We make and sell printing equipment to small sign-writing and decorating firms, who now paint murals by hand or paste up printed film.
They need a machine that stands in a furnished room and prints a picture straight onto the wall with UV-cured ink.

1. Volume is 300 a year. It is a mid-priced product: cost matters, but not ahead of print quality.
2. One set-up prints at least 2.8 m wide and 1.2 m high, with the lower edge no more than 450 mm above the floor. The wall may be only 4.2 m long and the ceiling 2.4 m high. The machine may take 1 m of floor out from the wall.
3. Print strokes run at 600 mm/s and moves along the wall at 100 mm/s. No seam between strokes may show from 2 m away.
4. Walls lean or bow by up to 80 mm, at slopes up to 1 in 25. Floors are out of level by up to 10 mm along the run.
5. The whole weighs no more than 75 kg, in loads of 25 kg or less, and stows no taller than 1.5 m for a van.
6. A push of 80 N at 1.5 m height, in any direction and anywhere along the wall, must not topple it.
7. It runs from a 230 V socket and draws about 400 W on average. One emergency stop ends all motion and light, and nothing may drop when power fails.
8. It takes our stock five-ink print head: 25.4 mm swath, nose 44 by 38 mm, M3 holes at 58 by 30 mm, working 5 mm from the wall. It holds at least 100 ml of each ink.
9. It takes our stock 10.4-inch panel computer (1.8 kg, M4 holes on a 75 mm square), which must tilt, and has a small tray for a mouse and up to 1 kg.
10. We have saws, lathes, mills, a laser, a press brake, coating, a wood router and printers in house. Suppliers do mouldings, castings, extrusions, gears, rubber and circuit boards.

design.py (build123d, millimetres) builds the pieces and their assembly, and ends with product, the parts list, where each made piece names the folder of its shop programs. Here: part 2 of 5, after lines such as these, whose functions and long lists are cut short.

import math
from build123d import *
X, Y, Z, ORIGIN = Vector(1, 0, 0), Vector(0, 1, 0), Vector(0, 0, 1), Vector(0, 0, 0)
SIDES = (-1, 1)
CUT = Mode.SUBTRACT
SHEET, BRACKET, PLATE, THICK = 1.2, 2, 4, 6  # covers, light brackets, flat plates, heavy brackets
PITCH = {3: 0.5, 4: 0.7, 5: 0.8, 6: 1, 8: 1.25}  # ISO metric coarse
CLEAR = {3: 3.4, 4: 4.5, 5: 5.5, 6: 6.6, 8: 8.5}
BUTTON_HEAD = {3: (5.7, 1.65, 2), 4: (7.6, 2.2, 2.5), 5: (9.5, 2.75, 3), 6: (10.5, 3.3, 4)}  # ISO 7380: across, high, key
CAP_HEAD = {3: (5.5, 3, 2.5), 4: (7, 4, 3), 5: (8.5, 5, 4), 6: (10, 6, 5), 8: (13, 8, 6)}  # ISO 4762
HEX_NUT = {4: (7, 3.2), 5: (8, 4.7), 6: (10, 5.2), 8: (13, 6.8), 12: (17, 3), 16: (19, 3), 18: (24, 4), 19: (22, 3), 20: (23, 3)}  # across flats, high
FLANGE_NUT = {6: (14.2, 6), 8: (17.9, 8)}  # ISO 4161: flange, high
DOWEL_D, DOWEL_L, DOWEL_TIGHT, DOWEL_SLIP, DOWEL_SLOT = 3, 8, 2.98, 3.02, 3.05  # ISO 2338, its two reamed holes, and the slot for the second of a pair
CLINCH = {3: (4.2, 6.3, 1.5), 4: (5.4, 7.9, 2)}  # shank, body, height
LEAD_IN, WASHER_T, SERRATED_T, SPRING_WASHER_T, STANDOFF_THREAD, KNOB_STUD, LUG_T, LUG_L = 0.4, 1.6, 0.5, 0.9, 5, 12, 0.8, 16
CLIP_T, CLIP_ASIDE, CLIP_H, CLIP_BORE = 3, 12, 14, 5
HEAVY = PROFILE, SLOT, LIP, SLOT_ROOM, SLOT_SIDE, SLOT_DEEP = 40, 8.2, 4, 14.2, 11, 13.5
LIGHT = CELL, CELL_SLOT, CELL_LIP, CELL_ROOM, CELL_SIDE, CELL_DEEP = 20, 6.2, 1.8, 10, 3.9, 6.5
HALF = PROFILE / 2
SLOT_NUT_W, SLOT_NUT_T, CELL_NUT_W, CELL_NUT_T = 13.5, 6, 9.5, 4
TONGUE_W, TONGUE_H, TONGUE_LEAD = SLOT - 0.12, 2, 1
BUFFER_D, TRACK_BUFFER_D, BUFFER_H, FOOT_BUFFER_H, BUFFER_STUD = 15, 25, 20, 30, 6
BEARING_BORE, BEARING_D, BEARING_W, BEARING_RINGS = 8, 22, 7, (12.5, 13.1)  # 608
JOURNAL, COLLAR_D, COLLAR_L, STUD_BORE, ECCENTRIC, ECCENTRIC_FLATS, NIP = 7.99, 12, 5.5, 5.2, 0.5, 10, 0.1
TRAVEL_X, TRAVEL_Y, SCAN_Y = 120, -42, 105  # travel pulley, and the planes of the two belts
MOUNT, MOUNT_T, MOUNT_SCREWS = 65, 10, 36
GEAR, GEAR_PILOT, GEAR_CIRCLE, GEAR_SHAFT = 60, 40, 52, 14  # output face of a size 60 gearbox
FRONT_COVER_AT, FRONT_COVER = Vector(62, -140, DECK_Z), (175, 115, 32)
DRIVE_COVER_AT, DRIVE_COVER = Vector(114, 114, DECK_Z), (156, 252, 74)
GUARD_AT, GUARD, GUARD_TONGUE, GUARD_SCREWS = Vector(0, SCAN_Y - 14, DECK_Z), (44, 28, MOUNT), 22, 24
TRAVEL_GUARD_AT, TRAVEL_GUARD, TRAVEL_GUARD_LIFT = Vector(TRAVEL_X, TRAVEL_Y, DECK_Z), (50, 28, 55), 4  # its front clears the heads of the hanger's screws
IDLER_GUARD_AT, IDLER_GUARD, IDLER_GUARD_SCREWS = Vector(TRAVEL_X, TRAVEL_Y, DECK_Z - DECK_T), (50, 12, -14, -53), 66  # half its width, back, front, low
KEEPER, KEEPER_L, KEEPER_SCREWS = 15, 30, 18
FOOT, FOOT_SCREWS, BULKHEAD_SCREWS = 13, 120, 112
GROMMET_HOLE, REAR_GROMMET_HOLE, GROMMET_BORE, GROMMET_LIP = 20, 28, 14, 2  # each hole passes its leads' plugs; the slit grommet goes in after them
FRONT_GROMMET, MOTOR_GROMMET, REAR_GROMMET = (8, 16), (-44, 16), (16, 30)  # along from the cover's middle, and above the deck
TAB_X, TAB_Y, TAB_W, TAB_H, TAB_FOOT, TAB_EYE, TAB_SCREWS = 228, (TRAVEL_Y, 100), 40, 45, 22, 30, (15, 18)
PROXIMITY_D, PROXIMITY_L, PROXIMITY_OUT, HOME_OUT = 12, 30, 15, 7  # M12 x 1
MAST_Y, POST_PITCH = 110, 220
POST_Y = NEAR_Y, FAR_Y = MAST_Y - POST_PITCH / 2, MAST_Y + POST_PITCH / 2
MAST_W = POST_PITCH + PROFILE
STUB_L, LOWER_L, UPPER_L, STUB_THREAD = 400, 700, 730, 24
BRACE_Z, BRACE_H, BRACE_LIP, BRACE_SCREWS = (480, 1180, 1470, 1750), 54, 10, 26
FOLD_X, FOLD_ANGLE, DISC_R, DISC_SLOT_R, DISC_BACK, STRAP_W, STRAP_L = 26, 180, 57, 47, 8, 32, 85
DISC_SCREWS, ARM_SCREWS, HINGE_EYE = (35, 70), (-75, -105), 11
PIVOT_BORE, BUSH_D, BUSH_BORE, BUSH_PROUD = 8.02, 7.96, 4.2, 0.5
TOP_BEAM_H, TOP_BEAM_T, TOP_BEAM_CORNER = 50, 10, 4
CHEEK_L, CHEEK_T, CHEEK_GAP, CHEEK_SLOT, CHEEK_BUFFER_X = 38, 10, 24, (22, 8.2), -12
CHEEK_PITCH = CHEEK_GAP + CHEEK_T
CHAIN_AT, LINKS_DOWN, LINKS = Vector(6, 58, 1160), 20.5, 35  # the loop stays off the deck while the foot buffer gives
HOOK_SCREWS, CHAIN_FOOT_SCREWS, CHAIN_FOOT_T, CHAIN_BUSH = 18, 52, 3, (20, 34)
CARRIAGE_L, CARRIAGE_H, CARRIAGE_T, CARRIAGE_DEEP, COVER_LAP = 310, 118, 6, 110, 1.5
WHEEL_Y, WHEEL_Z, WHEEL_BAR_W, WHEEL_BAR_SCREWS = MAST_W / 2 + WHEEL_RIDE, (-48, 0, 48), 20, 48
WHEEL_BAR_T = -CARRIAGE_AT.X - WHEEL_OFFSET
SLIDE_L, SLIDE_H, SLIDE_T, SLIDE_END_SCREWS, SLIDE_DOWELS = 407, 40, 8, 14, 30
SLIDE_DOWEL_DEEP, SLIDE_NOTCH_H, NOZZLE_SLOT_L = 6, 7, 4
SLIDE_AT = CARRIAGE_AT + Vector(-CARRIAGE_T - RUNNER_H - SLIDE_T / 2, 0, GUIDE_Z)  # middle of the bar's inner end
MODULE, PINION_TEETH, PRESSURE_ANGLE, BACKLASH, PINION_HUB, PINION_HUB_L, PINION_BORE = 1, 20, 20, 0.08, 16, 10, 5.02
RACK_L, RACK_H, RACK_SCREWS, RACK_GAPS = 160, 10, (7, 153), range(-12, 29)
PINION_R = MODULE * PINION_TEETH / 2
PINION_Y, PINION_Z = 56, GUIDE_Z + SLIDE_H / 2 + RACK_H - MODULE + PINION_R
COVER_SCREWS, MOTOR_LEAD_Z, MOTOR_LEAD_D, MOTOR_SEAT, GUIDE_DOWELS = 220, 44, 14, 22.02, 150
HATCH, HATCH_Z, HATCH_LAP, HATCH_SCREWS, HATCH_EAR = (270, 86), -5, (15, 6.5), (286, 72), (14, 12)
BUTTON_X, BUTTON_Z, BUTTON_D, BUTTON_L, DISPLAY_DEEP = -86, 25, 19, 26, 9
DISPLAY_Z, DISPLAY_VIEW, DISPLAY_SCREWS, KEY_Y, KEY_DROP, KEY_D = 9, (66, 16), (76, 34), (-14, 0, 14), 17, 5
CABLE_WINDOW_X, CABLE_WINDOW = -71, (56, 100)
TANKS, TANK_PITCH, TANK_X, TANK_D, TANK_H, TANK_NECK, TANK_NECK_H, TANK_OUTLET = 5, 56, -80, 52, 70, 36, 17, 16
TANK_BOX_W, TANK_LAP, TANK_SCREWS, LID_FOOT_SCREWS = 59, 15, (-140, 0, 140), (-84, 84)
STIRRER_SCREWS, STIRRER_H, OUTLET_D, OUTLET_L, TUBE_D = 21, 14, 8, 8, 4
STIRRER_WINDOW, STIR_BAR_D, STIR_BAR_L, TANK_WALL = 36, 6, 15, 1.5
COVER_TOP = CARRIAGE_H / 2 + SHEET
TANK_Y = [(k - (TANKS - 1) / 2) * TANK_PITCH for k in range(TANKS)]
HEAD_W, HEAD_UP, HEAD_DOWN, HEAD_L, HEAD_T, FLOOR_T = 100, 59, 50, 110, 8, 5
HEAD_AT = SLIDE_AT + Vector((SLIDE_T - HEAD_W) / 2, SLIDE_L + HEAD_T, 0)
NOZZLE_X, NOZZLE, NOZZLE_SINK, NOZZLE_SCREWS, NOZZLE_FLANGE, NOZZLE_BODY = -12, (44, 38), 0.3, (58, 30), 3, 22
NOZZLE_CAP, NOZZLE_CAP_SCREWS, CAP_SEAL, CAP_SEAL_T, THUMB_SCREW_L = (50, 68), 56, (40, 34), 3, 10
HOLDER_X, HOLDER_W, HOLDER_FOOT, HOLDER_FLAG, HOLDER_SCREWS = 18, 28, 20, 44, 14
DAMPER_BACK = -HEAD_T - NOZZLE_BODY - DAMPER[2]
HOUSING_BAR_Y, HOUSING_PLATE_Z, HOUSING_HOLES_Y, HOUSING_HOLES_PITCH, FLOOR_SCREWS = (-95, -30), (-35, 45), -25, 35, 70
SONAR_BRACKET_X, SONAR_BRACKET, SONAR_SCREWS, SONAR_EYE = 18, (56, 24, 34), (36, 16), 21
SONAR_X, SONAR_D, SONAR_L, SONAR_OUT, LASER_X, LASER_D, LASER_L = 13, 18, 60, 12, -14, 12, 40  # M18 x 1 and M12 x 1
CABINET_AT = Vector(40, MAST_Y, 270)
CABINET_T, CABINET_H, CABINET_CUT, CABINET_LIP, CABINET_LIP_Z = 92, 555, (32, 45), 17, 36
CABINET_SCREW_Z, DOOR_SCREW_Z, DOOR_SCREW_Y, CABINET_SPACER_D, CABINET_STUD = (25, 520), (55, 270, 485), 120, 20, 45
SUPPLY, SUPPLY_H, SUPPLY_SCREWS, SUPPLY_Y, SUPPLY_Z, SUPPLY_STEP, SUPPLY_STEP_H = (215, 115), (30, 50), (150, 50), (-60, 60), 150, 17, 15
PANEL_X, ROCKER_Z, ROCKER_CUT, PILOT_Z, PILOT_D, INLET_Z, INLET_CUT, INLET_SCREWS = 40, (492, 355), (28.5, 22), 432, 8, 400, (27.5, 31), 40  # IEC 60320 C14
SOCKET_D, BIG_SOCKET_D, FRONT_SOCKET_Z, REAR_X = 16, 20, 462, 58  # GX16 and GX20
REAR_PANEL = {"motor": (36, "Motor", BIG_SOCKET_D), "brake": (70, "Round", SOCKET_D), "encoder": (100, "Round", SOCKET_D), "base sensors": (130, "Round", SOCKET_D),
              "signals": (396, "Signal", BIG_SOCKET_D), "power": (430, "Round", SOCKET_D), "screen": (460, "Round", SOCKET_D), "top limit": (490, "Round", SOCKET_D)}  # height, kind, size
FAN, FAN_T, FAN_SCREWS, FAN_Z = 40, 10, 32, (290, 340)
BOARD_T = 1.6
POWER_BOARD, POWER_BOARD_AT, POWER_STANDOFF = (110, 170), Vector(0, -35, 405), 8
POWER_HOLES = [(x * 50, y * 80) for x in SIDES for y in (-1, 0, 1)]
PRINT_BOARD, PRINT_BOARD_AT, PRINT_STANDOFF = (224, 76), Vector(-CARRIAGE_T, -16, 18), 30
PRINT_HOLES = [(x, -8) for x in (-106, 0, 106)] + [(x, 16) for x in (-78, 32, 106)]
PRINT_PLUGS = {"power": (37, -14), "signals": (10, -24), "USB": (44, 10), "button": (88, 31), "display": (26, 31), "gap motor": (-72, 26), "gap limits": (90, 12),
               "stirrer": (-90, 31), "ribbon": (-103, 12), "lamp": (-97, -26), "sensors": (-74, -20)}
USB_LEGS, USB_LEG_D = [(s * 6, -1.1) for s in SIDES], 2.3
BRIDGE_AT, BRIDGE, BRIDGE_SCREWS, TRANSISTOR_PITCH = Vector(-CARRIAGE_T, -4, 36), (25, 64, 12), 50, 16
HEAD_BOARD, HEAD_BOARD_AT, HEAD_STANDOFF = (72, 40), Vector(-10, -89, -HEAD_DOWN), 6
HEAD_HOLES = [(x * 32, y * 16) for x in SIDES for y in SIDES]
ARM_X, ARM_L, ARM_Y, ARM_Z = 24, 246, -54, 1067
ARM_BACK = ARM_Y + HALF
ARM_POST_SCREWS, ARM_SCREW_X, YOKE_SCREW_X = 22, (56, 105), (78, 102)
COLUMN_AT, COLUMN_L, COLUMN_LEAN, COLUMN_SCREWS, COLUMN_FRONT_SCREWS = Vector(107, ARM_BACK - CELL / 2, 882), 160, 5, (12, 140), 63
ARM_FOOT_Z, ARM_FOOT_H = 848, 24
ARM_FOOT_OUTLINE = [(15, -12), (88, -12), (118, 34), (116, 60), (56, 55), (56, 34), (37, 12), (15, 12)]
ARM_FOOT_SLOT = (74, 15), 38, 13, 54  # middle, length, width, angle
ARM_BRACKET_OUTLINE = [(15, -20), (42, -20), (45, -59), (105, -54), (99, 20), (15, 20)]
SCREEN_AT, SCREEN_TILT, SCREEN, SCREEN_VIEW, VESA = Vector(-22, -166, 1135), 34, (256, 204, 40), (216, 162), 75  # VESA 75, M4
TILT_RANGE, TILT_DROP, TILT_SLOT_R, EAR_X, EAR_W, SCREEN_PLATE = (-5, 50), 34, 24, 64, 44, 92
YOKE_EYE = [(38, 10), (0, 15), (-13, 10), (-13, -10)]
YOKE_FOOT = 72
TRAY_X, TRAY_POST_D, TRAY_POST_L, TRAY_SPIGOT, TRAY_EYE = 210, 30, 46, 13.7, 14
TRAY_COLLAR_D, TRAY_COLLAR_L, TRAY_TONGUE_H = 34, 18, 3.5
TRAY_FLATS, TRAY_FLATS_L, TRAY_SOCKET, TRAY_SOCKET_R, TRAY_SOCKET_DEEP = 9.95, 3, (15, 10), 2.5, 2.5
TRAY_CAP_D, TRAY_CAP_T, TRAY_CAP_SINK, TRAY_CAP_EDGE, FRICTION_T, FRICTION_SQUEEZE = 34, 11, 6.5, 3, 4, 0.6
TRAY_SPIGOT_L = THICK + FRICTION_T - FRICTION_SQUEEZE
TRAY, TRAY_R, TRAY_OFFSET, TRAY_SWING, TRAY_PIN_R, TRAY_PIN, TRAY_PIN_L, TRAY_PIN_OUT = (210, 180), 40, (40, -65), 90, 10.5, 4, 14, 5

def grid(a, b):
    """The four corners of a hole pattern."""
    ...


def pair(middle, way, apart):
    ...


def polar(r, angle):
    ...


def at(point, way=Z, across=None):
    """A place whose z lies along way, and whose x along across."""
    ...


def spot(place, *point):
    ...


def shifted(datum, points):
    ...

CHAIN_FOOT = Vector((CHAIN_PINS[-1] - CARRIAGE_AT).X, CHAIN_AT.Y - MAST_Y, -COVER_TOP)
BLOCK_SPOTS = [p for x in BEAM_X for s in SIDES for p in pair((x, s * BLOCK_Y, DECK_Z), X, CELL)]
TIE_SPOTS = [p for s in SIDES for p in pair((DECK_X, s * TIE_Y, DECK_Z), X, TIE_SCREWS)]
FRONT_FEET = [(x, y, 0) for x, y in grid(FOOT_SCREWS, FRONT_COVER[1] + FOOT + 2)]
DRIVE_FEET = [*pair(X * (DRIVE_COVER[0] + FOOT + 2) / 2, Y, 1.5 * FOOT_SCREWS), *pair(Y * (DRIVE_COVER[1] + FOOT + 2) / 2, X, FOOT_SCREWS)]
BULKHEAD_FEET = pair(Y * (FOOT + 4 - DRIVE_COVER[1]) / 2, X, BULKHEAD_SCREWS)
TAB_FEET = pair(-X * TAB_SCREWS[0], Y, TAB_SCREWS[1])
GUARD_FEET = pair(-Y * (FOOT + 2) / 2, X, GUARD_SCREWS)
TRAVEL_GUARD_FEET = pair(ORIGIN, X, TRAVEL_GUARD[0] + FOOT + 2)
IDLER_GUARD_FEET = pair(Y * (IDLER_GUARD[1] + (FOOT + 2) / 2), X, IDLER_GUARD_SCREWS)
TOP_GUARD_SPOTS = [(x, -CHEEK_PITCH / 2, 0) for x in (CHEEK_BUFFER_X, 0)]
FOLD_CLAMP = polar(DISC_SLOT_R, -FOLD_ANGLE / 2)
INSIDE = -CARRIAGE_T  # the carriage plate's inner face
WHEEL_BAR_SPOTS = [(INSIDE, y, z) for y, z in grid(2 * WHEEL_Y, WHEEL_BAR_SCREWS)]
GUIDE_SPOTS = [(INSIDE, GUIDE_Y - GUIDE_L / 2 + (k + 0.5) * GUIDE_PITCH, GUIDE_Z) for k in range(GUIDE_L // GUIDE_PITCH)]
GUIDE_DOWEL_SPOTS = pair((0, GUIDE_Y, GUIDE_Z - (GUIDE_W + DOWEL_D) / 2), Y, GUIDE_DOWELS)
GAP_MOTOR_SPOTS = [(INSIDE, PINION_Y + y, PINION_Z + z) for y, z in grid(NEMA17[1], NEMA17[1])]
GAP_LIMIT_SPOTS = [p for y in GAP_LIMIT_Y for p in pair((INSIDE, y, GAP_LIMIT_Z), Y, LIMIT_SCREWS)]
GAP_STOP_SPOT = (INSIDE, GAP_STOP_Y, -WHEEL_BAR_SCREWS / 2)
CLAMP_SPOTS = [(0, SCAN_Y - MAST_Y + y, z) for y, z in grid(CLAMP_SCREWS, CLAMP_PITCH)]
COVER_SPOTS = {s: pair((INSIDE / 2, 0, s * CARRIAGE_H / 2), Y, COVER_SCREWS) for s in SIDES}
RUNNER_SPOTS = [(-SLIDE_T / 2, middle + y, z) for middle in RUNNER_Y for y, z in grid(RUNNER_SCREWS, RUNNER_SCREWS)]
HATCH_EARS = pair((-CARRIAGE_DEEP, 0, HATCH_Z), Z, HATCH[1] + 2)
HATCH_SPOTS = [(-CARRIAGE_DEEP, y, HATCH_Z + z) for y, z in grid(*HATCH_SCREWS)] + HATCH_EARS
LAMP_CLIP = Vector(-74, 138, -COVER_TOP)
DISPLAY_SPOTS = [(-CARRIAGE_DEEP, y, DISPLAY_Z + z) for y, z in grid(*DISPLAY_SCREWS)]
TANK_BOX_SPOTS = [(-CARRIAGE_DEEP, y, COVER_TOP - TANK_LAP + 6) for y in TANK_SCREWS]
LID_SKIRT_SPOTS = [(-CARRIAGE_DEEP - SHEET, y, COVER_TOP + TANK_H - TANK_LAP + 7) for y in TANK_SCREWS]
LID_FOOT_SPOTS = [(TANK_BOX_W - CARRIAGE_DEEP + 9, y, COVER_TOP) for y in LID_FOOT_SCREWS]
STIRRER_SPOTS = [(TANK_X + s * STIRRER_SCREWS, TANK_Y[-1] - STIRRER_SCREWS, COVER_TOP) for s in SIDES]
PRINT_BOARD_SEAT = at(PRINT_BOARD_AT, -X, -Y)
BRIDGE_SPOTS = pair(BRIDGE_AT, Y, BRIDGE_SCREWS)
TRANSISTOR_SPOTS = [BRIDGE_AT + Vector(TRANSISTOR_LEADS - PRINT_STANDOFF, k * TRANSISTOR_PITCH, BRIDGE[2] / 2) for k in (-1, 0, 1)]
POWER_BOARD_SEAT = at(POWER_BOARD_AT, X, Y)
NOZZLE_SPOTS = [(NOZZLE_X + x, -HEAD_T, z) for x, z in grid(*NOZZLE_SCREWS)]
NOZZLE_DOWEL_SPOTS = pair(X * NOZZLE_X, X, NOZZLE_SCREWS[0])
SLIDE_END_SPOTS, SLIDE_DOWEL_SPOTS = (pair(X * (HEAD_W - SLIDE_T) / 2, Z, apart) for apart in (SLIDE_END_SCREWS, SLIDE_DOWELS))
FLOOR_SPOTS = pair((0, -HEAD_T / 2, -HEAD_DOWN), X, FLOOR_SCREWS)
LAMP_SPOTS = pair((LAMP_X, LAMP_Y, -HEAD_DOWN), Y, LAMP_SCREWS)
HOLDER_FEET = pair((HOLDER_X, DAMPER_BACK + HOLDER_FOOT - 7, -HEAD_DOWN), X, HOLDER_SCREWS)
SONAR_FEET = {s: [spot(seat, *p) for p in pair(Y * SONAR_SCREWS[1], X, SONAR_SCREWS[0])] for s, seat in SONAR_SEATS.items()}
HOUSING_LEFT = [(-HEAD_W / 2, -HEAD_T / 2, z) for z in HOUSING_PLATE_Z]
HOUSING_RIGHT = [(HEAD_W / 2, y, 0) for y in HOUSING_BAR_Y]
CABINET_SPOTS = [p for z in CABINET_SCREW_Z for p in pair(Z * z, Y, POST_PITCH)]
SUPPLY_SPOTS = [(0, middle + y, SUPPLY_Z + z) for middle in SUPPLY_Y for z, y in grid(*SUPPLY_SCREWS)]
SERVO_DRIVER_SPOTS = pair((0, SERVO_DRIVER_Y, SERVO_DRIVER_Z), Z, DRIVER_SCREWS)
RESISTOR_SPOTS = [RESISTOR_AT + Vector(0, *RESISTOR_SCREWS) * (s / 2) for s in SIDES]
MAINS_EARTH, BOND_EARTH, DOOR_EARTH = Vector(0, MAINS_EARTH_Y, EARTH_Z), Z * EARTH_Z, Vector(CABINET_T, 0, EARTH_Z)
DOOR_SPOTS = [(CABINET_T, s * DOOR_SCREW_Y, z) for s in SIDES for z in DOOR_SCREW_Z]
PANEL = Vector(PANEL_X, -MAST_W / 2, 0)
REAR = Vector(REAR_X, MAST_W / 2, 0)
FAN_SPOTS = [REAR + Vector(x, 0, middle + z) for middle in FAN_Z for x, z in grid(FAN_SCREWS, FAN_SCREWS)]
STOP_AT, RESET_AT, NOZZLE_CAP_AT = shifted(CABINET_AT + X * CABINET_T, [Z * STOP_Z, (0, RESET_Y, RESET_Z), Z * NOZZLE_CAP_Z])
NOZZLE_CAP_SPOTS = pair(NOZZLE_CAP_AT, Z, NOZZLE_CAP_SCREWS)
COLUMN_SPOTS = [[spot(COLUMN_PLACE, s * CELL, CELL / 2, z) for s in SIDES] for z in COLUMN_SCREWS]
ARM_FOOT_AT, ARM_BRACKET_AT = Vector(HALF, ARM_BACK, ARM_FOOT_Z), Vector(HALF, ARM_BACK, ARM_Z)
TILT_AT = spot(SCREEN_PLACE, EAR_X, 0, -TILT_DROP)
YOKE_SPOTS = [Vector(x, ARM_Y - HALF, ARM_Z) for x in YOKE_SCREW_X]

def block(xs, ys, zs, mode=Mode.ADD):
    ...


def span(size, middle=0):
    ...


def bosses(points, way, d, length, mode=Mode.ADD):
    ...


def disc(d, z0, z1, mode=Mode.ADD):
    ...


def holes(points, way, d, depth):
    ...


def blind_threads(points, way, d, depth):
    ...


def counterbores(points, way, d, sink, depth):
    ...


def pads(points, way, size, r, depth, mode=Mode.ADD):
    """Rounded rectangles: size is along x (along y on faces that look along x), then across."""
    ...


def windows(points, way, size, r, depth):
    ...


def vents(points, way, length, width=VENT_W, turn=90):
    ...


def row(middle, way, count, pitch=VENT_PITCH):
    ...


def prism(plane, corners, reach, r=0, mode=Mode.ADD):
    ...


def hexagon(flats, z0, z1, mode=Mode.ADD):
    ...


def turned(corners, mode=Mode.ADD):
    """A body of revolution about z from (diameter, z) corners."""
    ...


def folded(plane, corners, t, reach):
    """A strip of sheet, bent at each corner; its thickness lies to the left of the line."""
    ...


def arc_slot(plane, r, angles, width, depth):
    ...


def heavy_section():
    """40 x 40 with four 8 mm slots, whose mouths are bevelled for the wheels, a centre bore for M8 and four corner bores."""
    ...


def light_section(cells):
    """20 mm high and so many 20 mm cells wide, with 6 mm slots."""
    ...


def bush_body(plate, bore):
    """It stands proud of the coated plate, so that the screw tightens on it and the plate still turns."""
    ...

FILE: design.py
def make_front_cover():
    length, width, high = FRONT_COVER
    y = width / 2
    with BuildPart() as cover:
        folded(Plane.YZ, [(y + FOOT, SHEET), (y, SHEET), (y, high), (-y, high), (-y, SHEET), (-y - FOOT, SHEET)], SHEET, span(length - 4 * SHEET))
        folded(Plane.XZ, [(length / 2, 0.5), (length / 2, high), (-length / 2, high), (-length / 2, 0.5)], SHEET, span(width - 4 * SHEET))
        holes(FRONT_FEET, Z, CLEAR[4], SHEET)
        vents([p for middle in pair((0, -y, high / 2), X, 104) for p in row(middle, X, 7)], Y, 16)
        holes([(FRONT_GROMMET[0], y, FRONT_GROMMET[1])], -Y, GROMMET_HOLE, SHEET)
    return cover.part


def make_drive_cover():
    """Four screws free it; it then slides out toward the wall under the cabinet, which stays on."""
    length, width, high = DRIVE_COVER
    x, y = length / 2, width / 2
    with BuildPart() as cover:
        folded(Plane.YZ, [(y + FOOT, SHEET), (y, SHEET), (y, high), (-y, high)], SHEET, (-x, x - 2 * SHEET))
        folded(Plane.XZ, [(x + FOOT, SHEET), (x, SHEET), (x, high), (-x, high)], SHEET, (2 * SHEET - y, y))
        holes(DRIVE_FEET, Z, CLEAR[4], SHEET)
        windows([(p.X - DRIVE_COVER_AT.X, y + FOOT, 0) for p in (TIE_SPOTS[-1], BLOCK_SPOTS[-2])], Z, (12, 17), 1, SHEET)  # room for two screw heads
        holes([(REAR_GROMMET[0], y, REAR_GROMMET[1])], -Y, REAR_GROMMET_HOLE, SHEET)
    return cover.part


def make_drive_bulkhead():
    """The drive cover's front wall: it straddles the travel reducer and stays on the deck."""
    length, width, high = DRIVE_COVER
    x, y = length / 2, width / 2
    with BuildPart() as bulkhead:
        folded(Plane.YZ, [(-y, high - SHEET - 0.3), (-y, 0), (FOOT + SHEET - y, 0)], SHEET, (-x, x - 2 * SHEET))
        windows([(TRAVEL_X - DRIVE_COVER_AT.X, -y, 0)], Y, (GEAR + 3, 2 * MOUNT - 2), 6, FOOT + SHEET)
        holes([(MOTOR_GROMMET[0], -y, MOTOR_GROMMET[1])], Y, GROMMET_HOLE, SHEET)
        holes(BULKHEAD_FEET, Z, CLEAR[4], SHEET)
    return bulkhead.part


def make_pulley_guard():
    """Keeps fingers out of the scan belt's two nips; its tongue lies between the belt's runs"""
    width, deep, high = GUARD
    with BuildPart() as guard:
        folded(Plane.XY, [(-width / 2, deep), (-width / 2, 0), (width / 2, 0), (width / 2, deep)], SHEET, (2 * SHEET, high - 2 * SHEET))
        folded(Plane.YZ, [(deep, high), (0, high), (0, high / 2)], SHEET, span(GUARD_TONGUE))
        folded(Plane.YZ, [(0, high / 2), (0, SHEET), (-FOOT, SHEET)], SHEET, span(width - 4 * SHEET))
        holes(GUARD_FEET, Z, CLEAR[4], SHEET)
    return guard.part


def make_travel_guard():
    """A hood over the travel pulley, closed behind by the motor mount; it goes on after the belt"""
    width, deep, high = TRAVEL_GUARD
    x, y = width / 2, deep / 2
    with BuildPart() as guard:
        folded(Plane.XZ, [(x + FOOT, SHEET), (x, SHEET), (x, high), (-x, high), (-x, SHEET), (-x - FOOT, SHEET)], SHEET, (-y, y - 2 * SHEET))
        folded(Plane.YZ, [(y, high), (-y, high), (-y, TRAVEL_GUARD_LIFT)], SHEET, span(width - 4 * SHEET))
        holes(TRAVEL_GUARD_FEET, Z, CLEAR[4], SHEET)
    return guard.part


def make_idler_guard():
    """Closes in the travel belt's idlers behind and at both ends; its tongue lies between the belt's runs"""
    x, back, front, low = IDLER_GUARD
    under_beam = -CELL - 1.5
    with BuildPart() as guard:
        folded(Plane.XY, [(-x, front), (-x, back), (x, back), (x, front)], SHEET, (low + 2 * SHEET, under_beam))
        folded(Plane.XY, [(-x, front), (-x, back), (x - 3, back)], SHEET, (under_beam, -2 * SHEET))
        for foot in IDLER_GUARD_FEET:
            folded(Plane.YZ, [(back + FOOT, 0), (back, 0), (back, under_beam)], SHEET, span(16, foot.X))
        folded(Plane.YZ, [(back, under_beam), (back, low + SHEET), (front + 3, low + SHEET)], SHEET, span(GUARD_TONGUE))
        holes(IDLER_GUARD_FEET, -Z, CLEAR[4], SHEET)
    return guard.part


def make_belt_keeper():
    """Lies closer under the scan belt than a tooth is high, so that the slack belt of the folded mast stays in mesh with the braked pulley"""
    with BuildPart() as keeper:
        block(span(KEEPER_L), span(KEEPER), (0, KEEPER))
        holes(pair(ORIGIN, X, KEEPER_SCREWS), Z, 4, KEEPER)
    return keeper.part


def make_sensor_tab():
    with BuildPart() as tab:
        folded(Plane.XZ, [(-TAB_FOOT, 0), (0, 0), (0, TAB_H)], BRACKET, span(TAB_W))
        fillet(tab.edges().filter_by(Axis.X).group_by(Axis.Z)[-1], 3)
        holes(TAB_FEET, Z, CLEAR[4], BRACKET)
        holes([Z * TAB_EYE], -X, PROXIMITY_D + 0.4, BRACKET)
    return tab.part


# Mast
def make_stub_post():
    with BuildPart() as post:
        extrude(heavy_section(), amount=STUB_L)
        holes([ORIGIN], Z, 8, STUB_THREAD)
    return post.part


def make_lower_post():
    with BuildPart() as post:
        extrude(heavy_section(), amount=LOWER_L)
    return post.part


def make_upper_post():
    with BuildPart() as post:
        extrude(heavy_section(), amount=UPPER_L)
    return post.part


def make_cross_brace():
    with BuildPart() as brace:
        folded(Plane.XZ, [(BRACE_LIP, BRACE_H / 2), (0, BRACE_H / 2), (0, -BRACE_H / 2), (BRACE_LIP, -BRACE_H / 2)], BRACKET, span(MAST_W))
        holes([(0, y, z) for y, z in grid(POST_PITCH, BRACE_SCREWS)], X, CLEAR[6], BRACKET)
        holes(pair(Y * (CHAIN_AT.Y - MAST_Y), Y, HOOK_SCREWS), X, CLEAR[4], BRACKET)
    return brace.part


def make_hinge_disc():
    """Fast to the upper post; the ends of its slot bound the fold."""
    slack = math.degrees((CLEAR[6] - 6) / 2 / DISC_SLOT_R)
    with BuildPart() as plate:
        with BuildSketch():
            Circle(DISC_R)
            with Locations((-DISC_R - DISC_BACK, 0)):
                Rectangle(2 * DISC_R, 2 * DISC_R, mode=CUT)
            left, right = span(STRAP_W, -FOLD_X)
            Polygon((0, 2), (0, DISC_R - 2), (right, STRAP_L), (left, STRAP_L), (left, 2), align=None)
        extrude(amount=PLATE)
        arc_slot(Plane.XY, DISC_SLOT_R, span(FOLD_ANGLE - 2 * slack), CLEAR[6], PLATE)
        holes([(-FOLD_X, y, 0) for y in DISC_SCREWS], Z, CLEAR[6], PLATE)
        holes([ORIGIN], Z, 4, PLATE)
    return plate.part


def make_hinge_arm():
    left, right = span(STRAP_W, -FOLD_X)
    eye, low = HINGE_EYE, ARM_SCREWS[1] - 13
    with BuildPart() as arm:
        prism(Plane.XY, [(eye, eye), (-eye, eye), (left, -DISC_SLOT_R), (left, low), (right, low), (right, ARM_SCREWS[0]), (FOLD_CLAMP[0] + eye, FOLD_CLAMP[1] - 8)], (0, PLATE), r=6)
        holes([(-FOLD_X, y, 0) for y in ARM_SCREWS], Z, CLEAR[6], PLATE)
        holes([ORIGIN], Z, PIVOT_BORE, PLATE)
        holes([(*FOLD_CLAMP, 0)], Z, CLEAR[6], PLATE)
    return arm.part


def make_hinge_spacer():
    apart = ARM_SCREWS[0] - ARM_SCREWS[1]
    with BuildPart() as spacer:
        pads([ORIGIN], Z, (STRAP_W, apart + 26), 6, PLATE)
        holes(pair(ORIGIN, Y, apart), Z, CLEAR[6], PLATE)
    return spacer.part


def make_pivot_bush():
    with BuildPart() as bush:
        bush_body(PLATE, BUSH_BORE)
    return bush.part


def make_top_beam():
    with BuildPart() as beam:
        block(span(MAST_W), span(TOP_BEAM_H), (0, TOP_BEAM_T))
        chamfer(beam.edges().filter_by(Axis.Z), TOP_BEAM_CORNER)
        counterbores([(x, y, TOP_BEAM_T) for x, y in grid(POST_PITCH, BRACE_SCREWS)], -Z, 6, 6, TOP_BEAM_T)
        counterbores([(SCAN_Y - MAST_Y + x, y, TOP_BEAM_T) for x, y in grid(CHEEK_PITCH, BRACE_SCREWS)], -Z, 5, 5, TOP_BEAM_T)
    return beam.part


def make_fork_cheek():
    with BuildPart() as cheek:
        block((HALF - CHEEK_L, HALF), span(TOP_BEAM_H), span(CHEEK_T))
        chamfer(cheek.edges().filter_by(Axis.Z).group_by(Axis.X)[0], 3)
        with BuildSketch():
            SlotOverall(*CHEEK_SLOT, rotation=90)
        extrude(amount=CHEEK_T, both=True, mode=CUT)
        holes([Y * TOP_BEAM_H / 2], -Y, CLEAR[4], TOP_BEAM_H / 2)
        blind_threads(pair(X * HALF, Y, BRACE_SCREWS), -X, 5, 12.5)
        blind_threads([(x, -TOP_BEAM_H / 2, 0) for x in (CHEEK_BUFFER_X, 0)], Y, 4, 8)  # for the buffer under one cheek, the guard under the other
    return cheek.part


def make_top_guard():
    """Closes the top idler's two nips from below; its tongue lies between the belt's runs"""
    near = -(CHEEK_PITCH + CHEEK_T) / 2
    with BuildPart() as guard:
        block((CHEEK_BUFFER_X - 5, GUARD_TONGUE / 2), (near, near + CHEEK_T), (-BRACKET, 0))
        block(span(GUARD_TONGUE), (near, CHEEK_GAP / 2 - 3.5), (-BRACKET, 0))
        holes(TOP_GUARD_SPOTS, -Z, CLEAR[4], BRACKET)
    return guard.part


def make_idler_axle():
    """Two screws draw it up in the cheeks' slots and so tension the scan belt."""
    with BuildPart() as axle:
        disc(JOURNAL, *span(CHEEK_PITCH + CHEEK_T + 2))
        chamfer(axle.edges().filter_by(GeomType.CIRCLE), LEAD_IN)
        holes(pair(Y * JOURNAL, Z, CHEEK_PITCH), -Y, 4, 2 * JOURNAL)
    return axle.part


def make_idler_spacer():
    with BuildPart() as spacer:
        disc(COLLAR_D, 0, CHEEK_GAP / 2 - BEARING_W - NIP)
        Hole(CHEEK_SLOT[1] / 2)
    return spacer.part


# Carriage
def make_carriage_plate():
    with BuildPart() as plate:
        pads([ORIGIN], -X, (CARRIAGE_L, CARRIAGE_H), 2, CARRIAGE_T)
        holes(WHEEL_BAR_SPOTS, X, CLEAR[5], CARRIAGE_T)
        holes([(INSIDE, PINION_Y, PINION_Z)], X, MOTOR_SEAT, CARRIAGE_T)  # reamed in one jig with the two dowel holes under the rail: together they fix the mesh
        holes(GUIDE_DOWEL_SPOTS, -X, DOWEL_TIGHT, CARRIAGE_T)
        holes([(INSIDE, PINION_Y, MOTOR_LEAD_Z)], X, MOTOR_LEAD_D, CARRIAGE_T)
        holes(GAP_MOTOR_SPOTS, X, CLEAR[3], CARRIAGE_T)
        holes(GUIDE_SPOTS + GAP_LIMIT_SPOTS + [spot(PRINT_BOARD_SEAT, x, y, 0) for x, y in PRINT_HOLES], X, 3, CARRIAGE_T)
        holes([GAP_STOP_SPOT], X, 5, CARRIAGE_T)
        holes(CLAMP_SPOTS, -X, 4, CARRIAGE_T)
        holes(BRIDGE_SPOTS, X, CLEAR[4], CARRIAGE_T)
        for s in SIDES:
            blind_threads(COVER_SPOTS[s], -Z * s, 3, 8)
    return plate.part


def make_wheel_bar():
    with BuildPart() as bar:
        block(span(CARRIAGE_H - 1), span(WHEEL_BAR_W), (0, WHEEL_BAR_T))
        holes([X * x for x in WHEEL_Z] + pair(ORIGIN, X, WHEEL_BAR_SCREWS), Z, 5, WHEEL_BAR_T)
    return bar.part


def make_heat_bridge():
    """Leads the firing stage's heat, 13 W at most, into the carriage plate; both its seats are pasted"""
    reach, length, thick = BRIDGE
    with BuildPart() as bridge:
        block((-reach, 0), span(length), span(thick))
        blind_threads(shifted(-BRIDGE_AT, BRIDGE_SPOTS), -X, 4, 12)
        holes(shifted(-BRIDGE_AT, TRANSISTOR_SPOTS), -Z, 3, thick)
    return bridge.part


def make_slide_bar():
    """The head plate's lower dowel goes into a reamed hole in its end, the upper one into a notch."""
    with BuildPart() as bar:
        block(span(SLIDE_T), (0, SLIDE_L), span(SLIDE_H))
        counterbores(RUNNER_SPOTS, X, 3, 3, SLIDE_T)
        blind_threads([(0, y, SLIDE_H / 2) for y in RACK_SCREWS], -Z, 3, 7)
        blind_threads(pair(Y * SLIDE_L, Z, SLIDE_END_SCREWS), -Y, 4, 14)
        holes([(0, SLIDE_L, -SLIDE_DOWELS / 2)], -Y, DOWEL_SLIP, SLIDE_DOWEL_DEEP)
        with BuildSketch(Plane(at((0, SLIDE_L, SLIDE_H / 2)))):
            SlotOverall(2 * SLIDE_DOWEL_DEEP, DOWEL_SLOT, rotation=90)
        extrude(amount=-SLIDE_NOTCH_H, mode=CUT)
        holes(shifted(HEAD_AT - SLIDE_AT, HOUSING_RIGHT), -X, 3, SLIDE_T)
    return bar.part


def make_gap_rack():
    line, slope, half = RACK_H - MODULE, math.tan(math.radians(PRESSURE_ANGLE)), (math.pi * MODULE / 2 + BACKLASH) / 2
    flank = [(half - 1.25 * MODULE * slope, -1.25 * MODULE), (half + 1.1 * MODULE * slope, 1.1 * MODULE)]
    with BuildPart() as rack:
        block(span(SLIDE_T), (0, RACK_L), (0, RACK_H))
        with BuildSketch(Plane.YZ):
            with Locations(*[(PINION_Y + k * math.pi * MODULE, line) for k in RACK_GAPS]):
                Polygon(*flank, *[(-y, z) for y, z in flank[::-1]], align=None)
        extrude(amount=SLIDE_T, both=True, mode=CUT)
        holes([Y * y for y in RACK_SCREWS], Z, CLEAR[3], RACK_H)
    return rack.part


def make_gap_pinion():
    base, root, tip = PINION_R * math.cos(math.radians(PRESSURE_ANGLE)), PINION_R - 1.25 * MODULE, PINION_R + MODULE

    def involute(r):
        return math.degrees(math.sqrt(r * r - base * base) / base - math.acos(base / r))

    half = 90 / PINION_TEETH - math.degrees(BACKLASH / 2 / PINION_R) + involute(PINION_R)
    radii, step = (base, PINION_R, tip), 360 / PINION_TEETH
    with BuildPart() as pinion:
        with BuildSketch():
            with BuildLine():
                for a in (k * step for k in range(PINION_TEETH)):
                    for s in SIDES:
                        Line(polar(root, a + s * half), polar(base, a + s * half))
                        ThreePointArc(*[polar(r, a + s * (half - involute(r))) for r in radii])
                    ThreePointArc(*[polar(tip, a + s * (half - involute(tip))) for s in (-1, 0, 1)])
                    ThreePointArc(polar(root, a + half), polar(root, a + step / 2), polar(root, a + step - half))
            make_face()
        extrude(amount=SLIDE_T, dir=Z)
        disc(PINION_HUB, SLIDE_T, SLIDE_T + PINION_HUB_L)
        chamfer(pinion.edges().sort_by(Axis.Z)[-1], LEAD_IN)
        Hole(PINION_BORE / 2)
        holes([Z * (SLIDE_T + PINION_HUB_L / 2)], Y, 3, PINION_HUB)
    return pinion.part


def make_carriage_cover():
    left, end = -CARRIAGE_DEEP, CARRIAGE_L / 2 + SHEET
    with BuildPart() as cover:
        folded(Plane.XZ, [(COVER_LAP, COVER_TOP), (left, COVER_TOP), (left, -COVER_TOP), (COVER_LAP, -COVER_TOP)], SHEET, span(2 * end - 4 * SHEET))
        folded(Plane.XY, [(INSIDE - 0.5, end), (left, end), (left, -end), (INSIDE - 0.5, -end)], SHEET, span(2 * COVER_TOP - 4 * SHEET))
        for s in SIDES:
            holes(COVER_SPOTS[s], Z * s, CLEAR[3], SHEET)
        windows([(left, 0, HATCH_Z)], X, HATCH, 4, SHEET)
        pads(HATCH_EARS, X, HATCH_EAR, 3, SHEET)
        holes(HATCH_SPOTS + TANK_BOX_SPOTS, X, CLINCH[3][0], SHEET)
        holes([LAMP_CLIP], Z, CLEAR[4], SHEET)
        holes([(BUTTON_X, -end, BUTTON_Z)], Y, BUTTON_D + 0.3, SHEET)
        windows([(CABLE_WINDOW_X, end, 0)], -Y, CABLE_WINDOW, 6, SHEET)
        block((-31, 0), (end - SHEET, end), (-COVER_TOP, 0), CUT)  # way of the slide bar
        holes([(TANK_X, y + TANK_OUTLET, COVER_TOP) for y in TANK_Y], -Z, OUTLET_D + 1, SHEET)
        holes(STIRRER_SPOTS, -Z, CLEAR[3], SHEET)
        holes([(TANK_X, TANK_Y[-1], COVER_TOP)], -Z, STIRRER_WINDOW, SHEET)  # keeps the steel out of the stirrer's field
        holes(LID_FOOT_SPOTS, -Z, CLINCH[3][0], SHEET)
        windows([CHAIN_FOOT], Z, (CHAIN_BUSH[0] + 0.6, CHAIN_BUSH[1] + 0.6), 3, SHEET)
        holes(pair(CHAIN_FOOT, Y, CHAIN_FOOT_SCREWS), Z, CLINCH[4][0], SHEET)
    return cover.part


def make_carriage_panel():
    """Six screws free it, and with it the way to the print board, its fuse and plugs, and the gap drive."""
    seat = -CARRIAGE_DEEP
    with BuildPart() as panel:
        pads([(seat, 0, HATCH_Z)], -X, [side + 2 * lap for side, lap in zip(HATCH, HATCH_LAP)], 2, SHEET)
        vents([p for y, z in grid(180, 42) for p in row((seat, y, HATCH_Z + z), Y, 11)], -X, 36)
        windows([(seat, 0, DISPLAY_Z)], -X, DISPLAY_VIEW, 1, SHEET)
        holes([(seat, y, DISPLAY_Z - KEY_DROP) for y in KEY_Y], -X, KEY_D + 0.6, SHEET)
        holes(DISPLAY_SPOTS + HATCH_SPOTS, -X, CLEAR[3], SHEET)
    return panel.part

def make_tank_box():
    left, end, top = -CARRIAGE_DEEP - SHEET, CARRIAGE_L / 2 + SHEET, COVER_TOP + TANK_H - 1.5
    right = TANK_BOX_W - CARRIAGE_DEEP - 0.5
    with BuildPart() as box:
        folded(Plane.XY, [(right, end), (left, end), (left, -end), (right, -end)], SHEET, (COVER_TOP + 0.3, top))
        block((left, left + SHEET), span(CARRIAGE_L - 8), (COVER_TOP - TANK_LAP, top))
        vents(row((left, 0, COVER_TOP + 32), Y, 2 * TANKS, TANK_PITCH / 2), X, 34, 7)
        holes(TANK_BOX_SPOTS, -X, CLEAR[3], SHEET)
        holes(LID_SKIRT_SPOTS, X, CLINCH[3][0], SHEET)
    return box.part


def make_tank_lid():
    left, right = -CARRIAGE_DEEP - 2 * SHEET, TANK_BOX_W - CARRIAGE_DEEP + SHEET
    end, top, foot = CARRIAGE_L / 2 + 2 * SHEET + 0.3, COVER_TOP + TANK_H + SHEET, COVER_TOP + SHEET
    with BuildPart() as lid:
        folded(Plane.XZ, [(right + FOOT, foot), (right, foot), (right, top), (left, top), (left, top - TANK_LAP)], SHEET, span(2 * end - 4 * SHEET))
        folded(Plane.YZ, [(end, top - TANK_LAP), (end, top), (-end, top), (-end, top - TANK_LAP)], SHEET, (left + 2 * SHEET, right - 2 * SHEET))
        holes([(TANK_X, y, top) for y in TANK_Y], -Z, TANK_NECK + 0.6, SHEET)
        holes(LID_SKIRT_SPOTS, -X, CLEAR[3], SHEET)
        holes(LID_FOOT_SPOTS, Z, CLEAR[3], SHEET)
    return lid.part


def bare_board(size, screws):
    pads([ORIGIN], Z, size, 2, BOARD_T)
    holes([(x, y, 0) for x, y in screws], Z, 3.2, BOARD_T)


def make_print_board():
    with BuildPart() as board:
        bare_board(PRINT_BOARD, PRINT_HOLES)
        holes([Vector(PRINT_PLUGS["USB"]) + leg for leg in USB_LEGS], Z, USB_LEG_D, BOARD_T)
    return board.part


def make_head_board():
    with BuildPart() as board:
        bare_board(HEAD_BOARD, HEAD_HOLES)
    return board.part


def make_power_board():
    with BuildPart() as board:
        bare_board(POWER_BOARD, POWER_HOLES)
    return board.part


# Head
def make_head_plate():
    """It stands before the nozzles and takes a knock for them. Two dowels square it to the slide bar, and two more the print head to it."""
    with BuildPart() as plate:
        block(span(HEAD_W), (-HEAD_T, 0), (-HEAD_DOWN, HEAD_UP))
        chamfer(plate.edges().filter_by(Axis.Y).group_by(Axis.Z)[-1], 2)
        windows([X * NOZZLE_X], -Y, (NOZZLE[0] + 1, NOZZLE[1] + 1), 4, HEAD_T)
        holes(NOZZLE_SPOTS, Y, 3, HEAD_T)
        holes(SLIDE_END_SPOTS, -Y, CLEAR[4], HEAD_T)
        holes(SLIDE_DOWEL_SPOTS + NOZZLE_DOWEL_SPOTS, -Y, DOWEL_TIGHT, HEAD_T)
        holes(pair(X * NOZZLE_X, Z, NOZZLE_CAP_SCREWS), -Y, 3, HEAD_T)
        blind_threads(FLOOR_SPOTS, Z, 4, 13)
        blind_threads(HOUSING_LEFT, X, 3, 8)
    return plate.part


def make_head_floor():
    with BuildPart() as floor:
        pads([(0, -HEAD_L / 2, -HEAD_DOWN)], -Z, (HEAD_W - 0.6, HEAD_L), 2, FLOOR_T)
        holes(FLOOR_SPOTS, -Z, CLEAR[4], FLOOR_T)
        holes(LAMP_SPOTS, -Z, 4, FLOOR_T)
        holes(shifted(HEAD_BOARD_AT, HEAD_HOLES) + HOLDER_FEET, -Z, 3, FLOOR_T)
        holes(SONAR_FEET[-1], Z, 3, FLOOR_T)
    return floor.part


def make_head_housing():
    side, top, low = HEAD_W / 2 + SHEET, HEAD_UP + SHEET, -HEAD_DOWN - FLOOR_T
    with BuildPart() as housing:
        folded(Plane.XZ, [(side, -SLIDE_H / 2 - 10), (side, top), (-side, top), (-side, low)], SHEET, (0, HEAD_L))
        holes(HOUSING_LEFT, -X, CLEAR[3], SHEET)
        holes(HOUSING_RIGHT, X, CLEAR[3], SHEET)
        holes(SONAR_FEET[1], -Z, CLINCH[3][0], SHEET)
        holes(row((0, HOUSING_HOLES_Y, top), X, 3, HOUSING_HOLES_PITCH), -Z, CLEAR[3], SHEET)
        vents([p for z in (-18, 26) for p in row((-side, -HEAD_L / 2, z), Y, 9)], X, 36)
    return housing.part


def make_sonar_bracket():
    width, foot, high = SONAR_BRACKET
    with BuildPart() as bracket:
        folded(Plane.YZ, [(0, high), (0, 0), (foot, 0)], BRACKET, span(width))
        fillet(bracket.edges().filter_by(Axis.Y).group_by(Axis.Z)[-1], 10)
        holes(pair(Y * SONAR_SCREWS[1], X, SONAR_SCREWS[0]), Z, CLEAR[3], BRACKET)
        holes([(SONAR_X, 0, SONAR_EYE)], Y, SONAR_D + 0.4, BRACKET)
        holes([(LASER_X, 0, SONAR_EYE)], Y, LASER_D + 0.4, BRACKET)
    return bracket.part


def make_damper_holder():
    """Its flag stands behind the dampers' shoulders and keeps them on their spikes"""
    back = DAMPER_BACK - BRACKET
    with BuildPart() as holder:
        folded(Plane.YZ, [(back, HOLDER_FLAG / 2), (back, -HEAD_DOWN), (DAMPER_BACK + HOLDER_FOOT, -HEAD_DOWN)], BRACKET, span(HOLDER_W, HOLDER_X))
        block((NOZZLE_X + 5, HOLDER_X), (back, DAMPER_BACK), span(HOLDER_FLAG))
        holes(HOLDER_FEET, Z, CLEAR[3], BRACKET)
    return holder.part


def make_nozzle_cap():
    """Screwed to the head plate between jobs, it keeps light and dust off the nozzles; for printing it is parked on the cabinet's door"""
    with BuildPart() as cap:
        pads([ORIGIN], Z, NOZZLE_CAP, 6, BRACKET)
        holes(pair(ORIGIN, Y, NOZZLE_CAP_SCREWS), Z, CLEAR[3], BRACKET)
    return cap.part


# Cabinet
def make_cabinet():
    lip, side, top = CABINET_T - SHEET, MAST_W / 2, CABINET_H - SHEET - 0.3
    knee = CABINET_H - CABINET_CUT[1]
    with BuildPart() as cabinet:
        folded(Plane.XY, [(lip, side - CABINET_LIP), (lip, side), (0, side), (0, -side), (lip, -side), (lip, CABINET_LIP - side)], SHEET, (2 * SHEET, top))
        folded(Plane.XZ, [(0, CABINET_T), (0, 0), (lip - 0.5, 0)], SHEET, span(MAST_W - 4 * SHEET))
        for open_end in ((2 * SHEET, CABINET_LIP_Z), (knee - 5, CABINET_H)):
            block((lip - 3 * SHEET, CABINET_T), span(MAST_W), open_end, CUT)
        prism(Plane.XZ, [(lip - 0.8, knee), (lip - 0.8, CABINET_H), (lip - 0.8 - CABINET_CUT[0], CABINET_H)], span(MAST_W), mode=CUT)
        holes(CABINET_SPOTS, X, CLEAR[6], SHEET)
        holes(SUPPLY_SPOTS + SERVO_DRIVER_SPOTS + [MAINS_EARTH, BOND_EARTH], X, CLEAR[4], SHEET)
        holes([spot(POWER_BOARD_SEAT, x, y, 0) for x, y in POWER_HOLES] + RESISTOR_SPOTS, X, CLINCH[3][0], SHEET)
        holes(DOOR_SPOTS, -X, CLINCH[4][0], 2 * SHEET)
        windows([PANEL + Z * z for z in ROCKER_Z], Y, ROCKER_CUT, 0.6, SHEET)
        windows([PANEL + Z * INLET_Z], Y, INLET_CUT, 2, SHEET)
        holes(pair(PANEL + Z * INLET_Z, X, INLET_SCREWS), Y, CLINCH[3][0], SHEET)
        holes([PANEL + Z * PILOT_Z], Y, PILOT_D + 0.2, SHEET)
        holes([PANEL + Z * FRONT_SOCKET_Z], Y, SOCKET_D + 0.2, SHEET)
        for z, _, d in REAR_PANEL.values():
            holes([REAR + Z * z], -Y, d + 0.2, SHEET)
        holes(FAN_SPOTS, -Y, CLEAR[3], SHEET)
        vents([p for z in FAN_Z for p in row(REAR + Z * z, X, 4, 6.5)], -Y, 32, 4.5)
    return cabinet.part


def make_cabinet_door():
    with BuildPart() as door:
        folded(Plane.XZ, [(CABINET_T, 0), (CABINET_T, CABINET_H - CABINET_CUT[1]), (CABINET_T - CABINET_CUT[0], CABINET_H), (0, CABINET_H)], SHEET, span(MAST_W))
        holes(DOOR_SPOTS + [DOOR_EARTH], -X, CLEAR[4], SHEET)
        holes(shifted(-CABINET_AT, [STOP_AT, RESET_AT]), -X, SOCKET_D + 0.2, SHEET)
        holes(shifted(-CABINET_AT, NOZZLE_CAP_SPOTS), -X, CLINCH[3][0], SHEET)
        vents([p for y in SUPPLY_Y for p in row((CABINET_T, y, SUPPLY_Z - 60), Y, 9)], -X, 60)
    return door.part


def make_cabinet_spacer():
    with BuildPart() as spacer:
        disc(CABINET_SPACER_D, 0, CABINET_AT.X - HALF)
        Hole(CLEAR[6] / 2)
    return spacer.part


# Screen, arm and tray
def make_side_arm():
    with BuildPart() as arm:
        extrude(heavy_section(), amount=ARM_L)
    return arm.part


def make_arm_column():
    with BuildPart() as column:
        extrude(light_section(3), amount=COLUMN_L)
    return column.part


def post_bracket(height, outline):
    """An angle with one leg on the near post and a shaped leg before it."""
    slot = Y * (NEAR_Y - ARM_BACK)
    folded(Plane.XY, [(0, slot.Y), (0, 0), (HALF, 0)], THICK, span(height))
    pads([slot], X, (28, PROFILE + 2), 4, THICK)
    prism(Plane.XZ, outline, (-THICK, 0))
    holes(pair(slot, Z, ARM_POST_SCREWS), X, CLEAR[6], THICK)


def make_arm_foot():
    middle, length, width, angle = ARM_FOOT_SLOT
    with BuildPart() as foot:
        post_bracket(ARM_FOOT_H, ARM_FOOT_OUTLINE)
        holes(shifted(-ARM_FOOT_AT, COLUMN_SPOTS[0]), Y, CLEAR[5], THICK)
        with BuildSketch(Plane.XZ):
            with Locations(middle):
                SlotOverall(length, width, rotation=angle)
        extrude(amount=-THICK, mode=CUT)
    return foot.part


def make_arm_bracket():
    with BuildPart() as bracket:
        post_bracket(PROFILE, ARM_BRACKET_OUTLINE)
        holes(shifted(-ARM_BRACKET_AT, COLUMN_SPOTS[1]), Y, CLEAR[5], THICK)
        holes([X * (x - HALF) for x in ARM_SCREW_X], Y, CLEAR[6], THICK)
    return bracket.part


def make_screen_yoke():
    """Its origin is the tilt axis; the ends of its slot bound the tilt."""
    foot = YOKE_SPOTS[0] - TILT_AT
    slack = math.degrees((CLEAR[6] - 6) / 2 / TILT_SLOT_R)
    low, high = span(PROFILE, foot.Z)
    with BuildPart() as yoke:
        folded(Plane.XY, [(YOKE_FOOT, foot.Y), (0, foot.Y), (0, foot.Y - 25)], THICK, (low, high))
        prism(Plane.YZ, [*YOKE_EYE, (foot.Y - 45, low), (foot.Y - 20, low), (foot.Y - 20, high)], (0, THICK))
        arc_slot(Plane.YZ, TILT_SLOT_R, (SCREEN_TILT - 90 + TILT_RANGE[0] + slack, SCREEN_TILT - 90 + TILT_RANGE[1] - slack), CLEAR[6], THICK)
        holes([ORIGIN], X, PIVOT_BORE, THICK)
        holes(shifted(-TILT_AT, YOKE_SPOTS), -Y, CLEAR[6], THICK)
    return yoke.part


def make_screen_plate():
    with BuildPart() as plate:
        folded(Plane.XZ, [(EAR_X, -TILT_DROP - TILT_SLOT_R - 12), (EAR_X, 0), (0, 0)], THICK, span(EAR_W))
        fillet(plate.edges().filter_by(Axis.X).group_by(Axis.Z)[0], 12)
        pads([ORIGIN], -Z, (SCREEN_PLATE, SCREEN_PLATE), 8, THICK)
        holes([(x, y, 0) for x, y in grid(VESA, VESA)], -Z, CLEAR[4], THICK)
        holes([(EAR_X, 0, -TILT_DROP)], -X, 5, THICK)
        holes([(EAR_X, 0, -TILT_DROP - TILT_SLOT_R)], -X, 6, THICK)
    return plate.part


def make_tilt_bush():
    with BuildPart() as bush:
        bush_body(THICK, STUD_BORE)
    return bush.part


def make_tray_post():
    """A tongue keys it to the arm's slot and two flats key the cap to it, so that the tray's drag never reaches the screw."""
    end, top = -TRAY_SPIGOT_L - TRAY_SOCKET_DEEP, TRAY_POST_L + TRAY_TONGUE_H
    with BuildPart() as post:
        disc(TRAY_POST_D, 0, TRAY_POST_L)
        disc(TRAY_COLLAR_D, TRAY_POST_L - TRAY_COLLAR_L, top)
        disc(TRAY_SPIGOT, end, 0)
        chamfer(post.edges().sort_by(Axis.Z)[0], LEAD_IN)
        for s in SIDES:
            block(span(TRAY_COLLAR_D), (s * TONGUE_W / 2, s * TRAY_COLLAR_D), (TRAY_POST_L, top), CUT)
            block(span(TRAY_SPIGOT), (s * TRAY_FLATS / 2, s * TRAY_SPIGOT), (end, end + TRAY_FLATS_L), CUT)
        counterbores([Z * top], -Z, 6, TRAY_TONGUE_H, top - end)
        holes([X * TRAY_PIN_R], Z, TRAY_PIN, TRAY_PIN_L)
    return post.part


def make_tray_cap():
    """The floor of its socket seats on the post's spigot, which sets the squeeze of the friction washer."""
    with BuildPart() as cap:
        disc(TRAY_CAP_D, 0, TRAY_CAP_T)
        chamfer(cap.edges().sort_by(Axis.Z)[-1], TRAY_CAP_EDGE)
        counterbores([Z * TRAY_CAP_T], -Z, 6, TRAY_CAP_SINK, TRAY_CAP_T)
        windows([ORIGIN], Z, TRAY_SOCKET, TRAY_SOCKET_R, TRAY_SOCKET_DEEP)
    return cap.part


def make_tray():
    """A pin in the post runs in the notch beside the pivot and bounds the swing."""
    slack = math.degrees(2 / TRAY_PIN_R)
    with BuildPart() as tray:
        pads([(*TRAY_OFFSET, 0)], -Z, TRAY, TRAY_R, THICK)
        holes([ORIGIN], -Z, TRAY_EYE, THICK)
        arc_slot(Plane.XY.offset(-THICK), TRAY_PIN_R, (slack - TRAY_SWING, -slack), TRAY_PIN + 4, THICK)
    return tray.part


# Standard parts
def shank(d, length):
    return [(0, -length), (d - 1.2 * PITCH[d], -length), (d, 0.6 * PITCH[d] - length), (d, 0)]


def make_button_screw(d, length):
    across, high, key = BUTTON_HEAD[d]
    with BuildPart() as screw:
        with BuildSketch(Plane.XZ):
            with BuildLine():
                Polyline((0.2 * across, high), (0, high), *[(w / 2, z) for w, z in shank(d, length)], (across / 2, 0), (across / 2, 0.15 * high))
                ThreePointArc((across / 2, 0.15 * high), (0.37 * across, 0.68 * high), (0.2 * across, high))
            make_face()
        revolve(axis=Axis.Z)
        hexagon(key, 0.4 * high, high, CUT)
    return screw.part


def make_cap_screw(d, length):
    across, high, key = CAP_HEAD[d]
    with BuildPart() as screw:
        turned([*shank(d, length), (across, 0), (across, 0.9 * high), (0.9 * across, high), (0, high)])
        hexagon(key, 0.45 * high, high, CUT)
    return screw.part


def make_set_screw(d, length):
    with BuildPart() as screw:
        turned([*shank(d, length), (0, 0)])
        hexagon(d / 2, -d / 2, 0, CUT)
    return screw.part


def make_thumb_screw():
    with BuildPart() as screw:  # DIN 653, M3
        turned([*shank(3, THUMB_SCREW_L), (12, 0), (12, 2.5), (0, 2.5)])
        holes([polar(6.2, a) for a in range(0, 360, 20)], Z, 1, 2.5)  # knurl
    return screw.part


def make_nut(d):
    with BuildPart() as nut:
        hexagon(HEX_NUT[d][0], 0, HEX_NUT[d][1])
        Hole(d / 2)
    return nut.part


def make_flange_nut(d):
    flange, high = FLANGE_NUT[d]
    with BuildPart() as nut:
        turned([(0, 0), (flange, 0), (flange, 1.1), (d, high / 3), (0, high / 3)])
        hexagon(HEX_NUT[d][0], 0, high)
        Hole(d / 2)
    return nut.part


def make_lock_nut():
    flats, high = HEX_NUT[6]
    with BuildPart() as nut:  # ISO 7040, M6
        hexagon(flats, 0, high)
        turned([(0, high), (9.4, high), (8, 7), (0, 7)])
        Hole(3)
    return nut.part


def make_plain_washer(across, bore, thick):
    with BuildPart() as washer:
        disc(across, 0, thick)
        Hole(bore / 2)
    return washer.part


def make_serrated_washer():
    with BuildPart() as washer:  # DIN 6798 A, M4, pressed flat
        disc(8, 0, SERRATED_T)
        Hole(2.15)
        with PolarLocations(4, 11):
            Box(1.8, 0.5, 4 * SERRATED_T, mode=CUT)
    return washer.part


def make_spring_washer():
    with BuildPart() as washer:  # DIN 127 B, M4, pressed flat from 2 high
        disc(7.6, 0, SPRING_WASHER_T)
        Hole(2.1)
        block((0, 4), span(0.5), (0, SPRING_WASHER_T), CUT)
    return washer.part


def make_friction_washer():
    with BuildPart() as washer:
        disc(TRAY_CAP_D - 2, 0, FRICTION_T)
        Hole(TRAY_EYE / 2)
    return washer.part


def sprung_ball(along, d, back, floor):
    """It bears on the slot's floor and keeps the nut where it is put."""
    bosses([(along, 0, -back)], -Z, d, floor - back - d / 4)
    with Locations((along, 0, 0.4 * d - floor)):
        Sphere(0.4 * d)


def make_slot_nut(d):
    with BuildPart() as nut:
        pads([-Z * LIP], -Z, (SLOT_NUT_W, SLOT_NUT_W), 2, SLOT_NUT_T)
        sprung_ball(5, 3, LIP + SLOT_NUT_T, SLOT_DEEP)
        holes([ORIGIN], -Z, d, SLOT_DEEP)
    return nut.part


def make_small_slot_nut():
    half = [(CELL_NUT_W / 2, -CELL_LIP), (CELL_NUT_W / 2, -CELL_LIP - 2), (CELL_NUT_W / 2 - 2, -CELL_LIP - CELL_NUT_T)]
    with BuildPart() as nut:
        prism(Plane.YZ, half[::-1] + [(-y, z) for y, z in half], span(CELL_NUT_W))
        holes([ORIGIN], -Z, 5, CELL_DEEP)
    return nut.part


def make_clinch_nut(d):
    with BuildPart() as nut:
        disc(CLINCH[d][1], 0, CLINCH[d][2])
        disc(CLINCH[d][0], -0.9, 0)
        Hole(d / 2)
    return nut.part


def make_clinch_standoff():
    with BuildPart() as standoff:
        disc(CLINCH[3][0], 0, POWER_STANDOFF)
        Hole(1.5)
    return standoff.part


def standoff_depth(length):
    return min(length - 1, 8)


def make_standoff(d, length):
    with BuildPart() as standoff:
        hexagon(CAP_HEAD[d][0], 0, length)
        disc(d, -STANDOFF_THREAD, 0)
        disc(d, length - standoff_depth(length), length, CUT)
    return standoff.part


def make_spring_pin():
    with BuildPart() as pin:
        disc(TRAY_PIN, 0, TRAY_PIN_L)
        Hole(TRAY_PIN / 2 - 0.8)
    return pin.part


def make_dowel_pin():
    with BuildPart() as pin:
        disc(DOWEL_D, 0, DOWEL_L)
        chamfer(pin.edges().filter_by(GeomType.CIRCLE), DOWEL_D / 10)
    return pin.part


def make_earth_lug():
    with BuildPart() as lug:
        disc(8, 0, LUG_T)
        block((0, LUG_L), span(4), (0, LUG_T))
        block((8, LUG_L), span(4), (0, 4))
        Hole(2.15)
    return lug.part


def make_bearing_inner():
    with BuildPart() as ring:
        disc(BEARING_RINGS[0], 0, BEARING_W)
        Hole(BEARING_BORE / 2)
    return ring.part


def make_bearing_outer():
    with BuildPart() as ring:
        disc(BEARING_D, 0, BEARING_W)
        chamfer(ring.edges().filter_by(GeomType.CIRCLE), 0.3)
        Hole(BEARING_RINGS[1] / 2)
    return ring.part


def make_buffer(d, high, stud):
    with BuildPart() as buffer:
        disc(d, 0, high)
        fillet(buffer.edges().sort_by(Axis.Z)[-1], 1.5)
        disc(stud, -BUFFER_STUD, 0)
    return buffer.part


def make_grommet(hole):
    with BuildPart() as grommet:
        disc(hole + 2 * GROMMET_LIP, 0, GROMMET_LIP)
        disc(hole, -SHEET, 0)
        disc(hole + 2 * GROMMET_LIP, -SHEET - GROMMET_LIP, -SHEET)
        Hole(GROMMET_BORE / 2)
        block((0, hole), span(NIP), span(hole), CUT)
    return grommet.part


def make_plate_grommet():
    with BuildPart() as grommet:
        disc(MOTOR_LEAD_D + 3, 0, 1)
        disc(MOTOR_LEAD_D + 0.2, -CARRIAGE_T - 1, 0)
        Hole(2)
    return grommet.part


def make_cable_clip():
    with BuildPart() as clip:
        block((-8, CLIP_ASIDE + 2), span(10), (0, CLIP_T))
        block(span(4, CLIP_ASIDE), span(10), (0, CLIP_H - CLIP_BORE / 2 - 1))
        bosses([(CLIP_ASIDE, -2, CLIP_H)], Y, CLIP_BORE + 3, 4)
        holes([(CLIP_ASIDE, -2, CLIP_H)], Y, CLIP_BORE, 4)
        holes([ORIGIN], Z, CLEAR[4], CLIP_T)
    return clip.part


def make_edge_trim():
    width, high = CABLE_WINDOW
    with BuildPart() as trim:
        pads([ORIGIN, -Z * (SHEET + 1)], Z, (width + 5, high + 5), 8.5, 1)
        pads([ORIGIN], -Z, CABLE_WINDOW, 6, SHEET)
        windows([Z], -Z, (width - 3, high - 3), 4.5, SHEET + 2)
    return trim.part
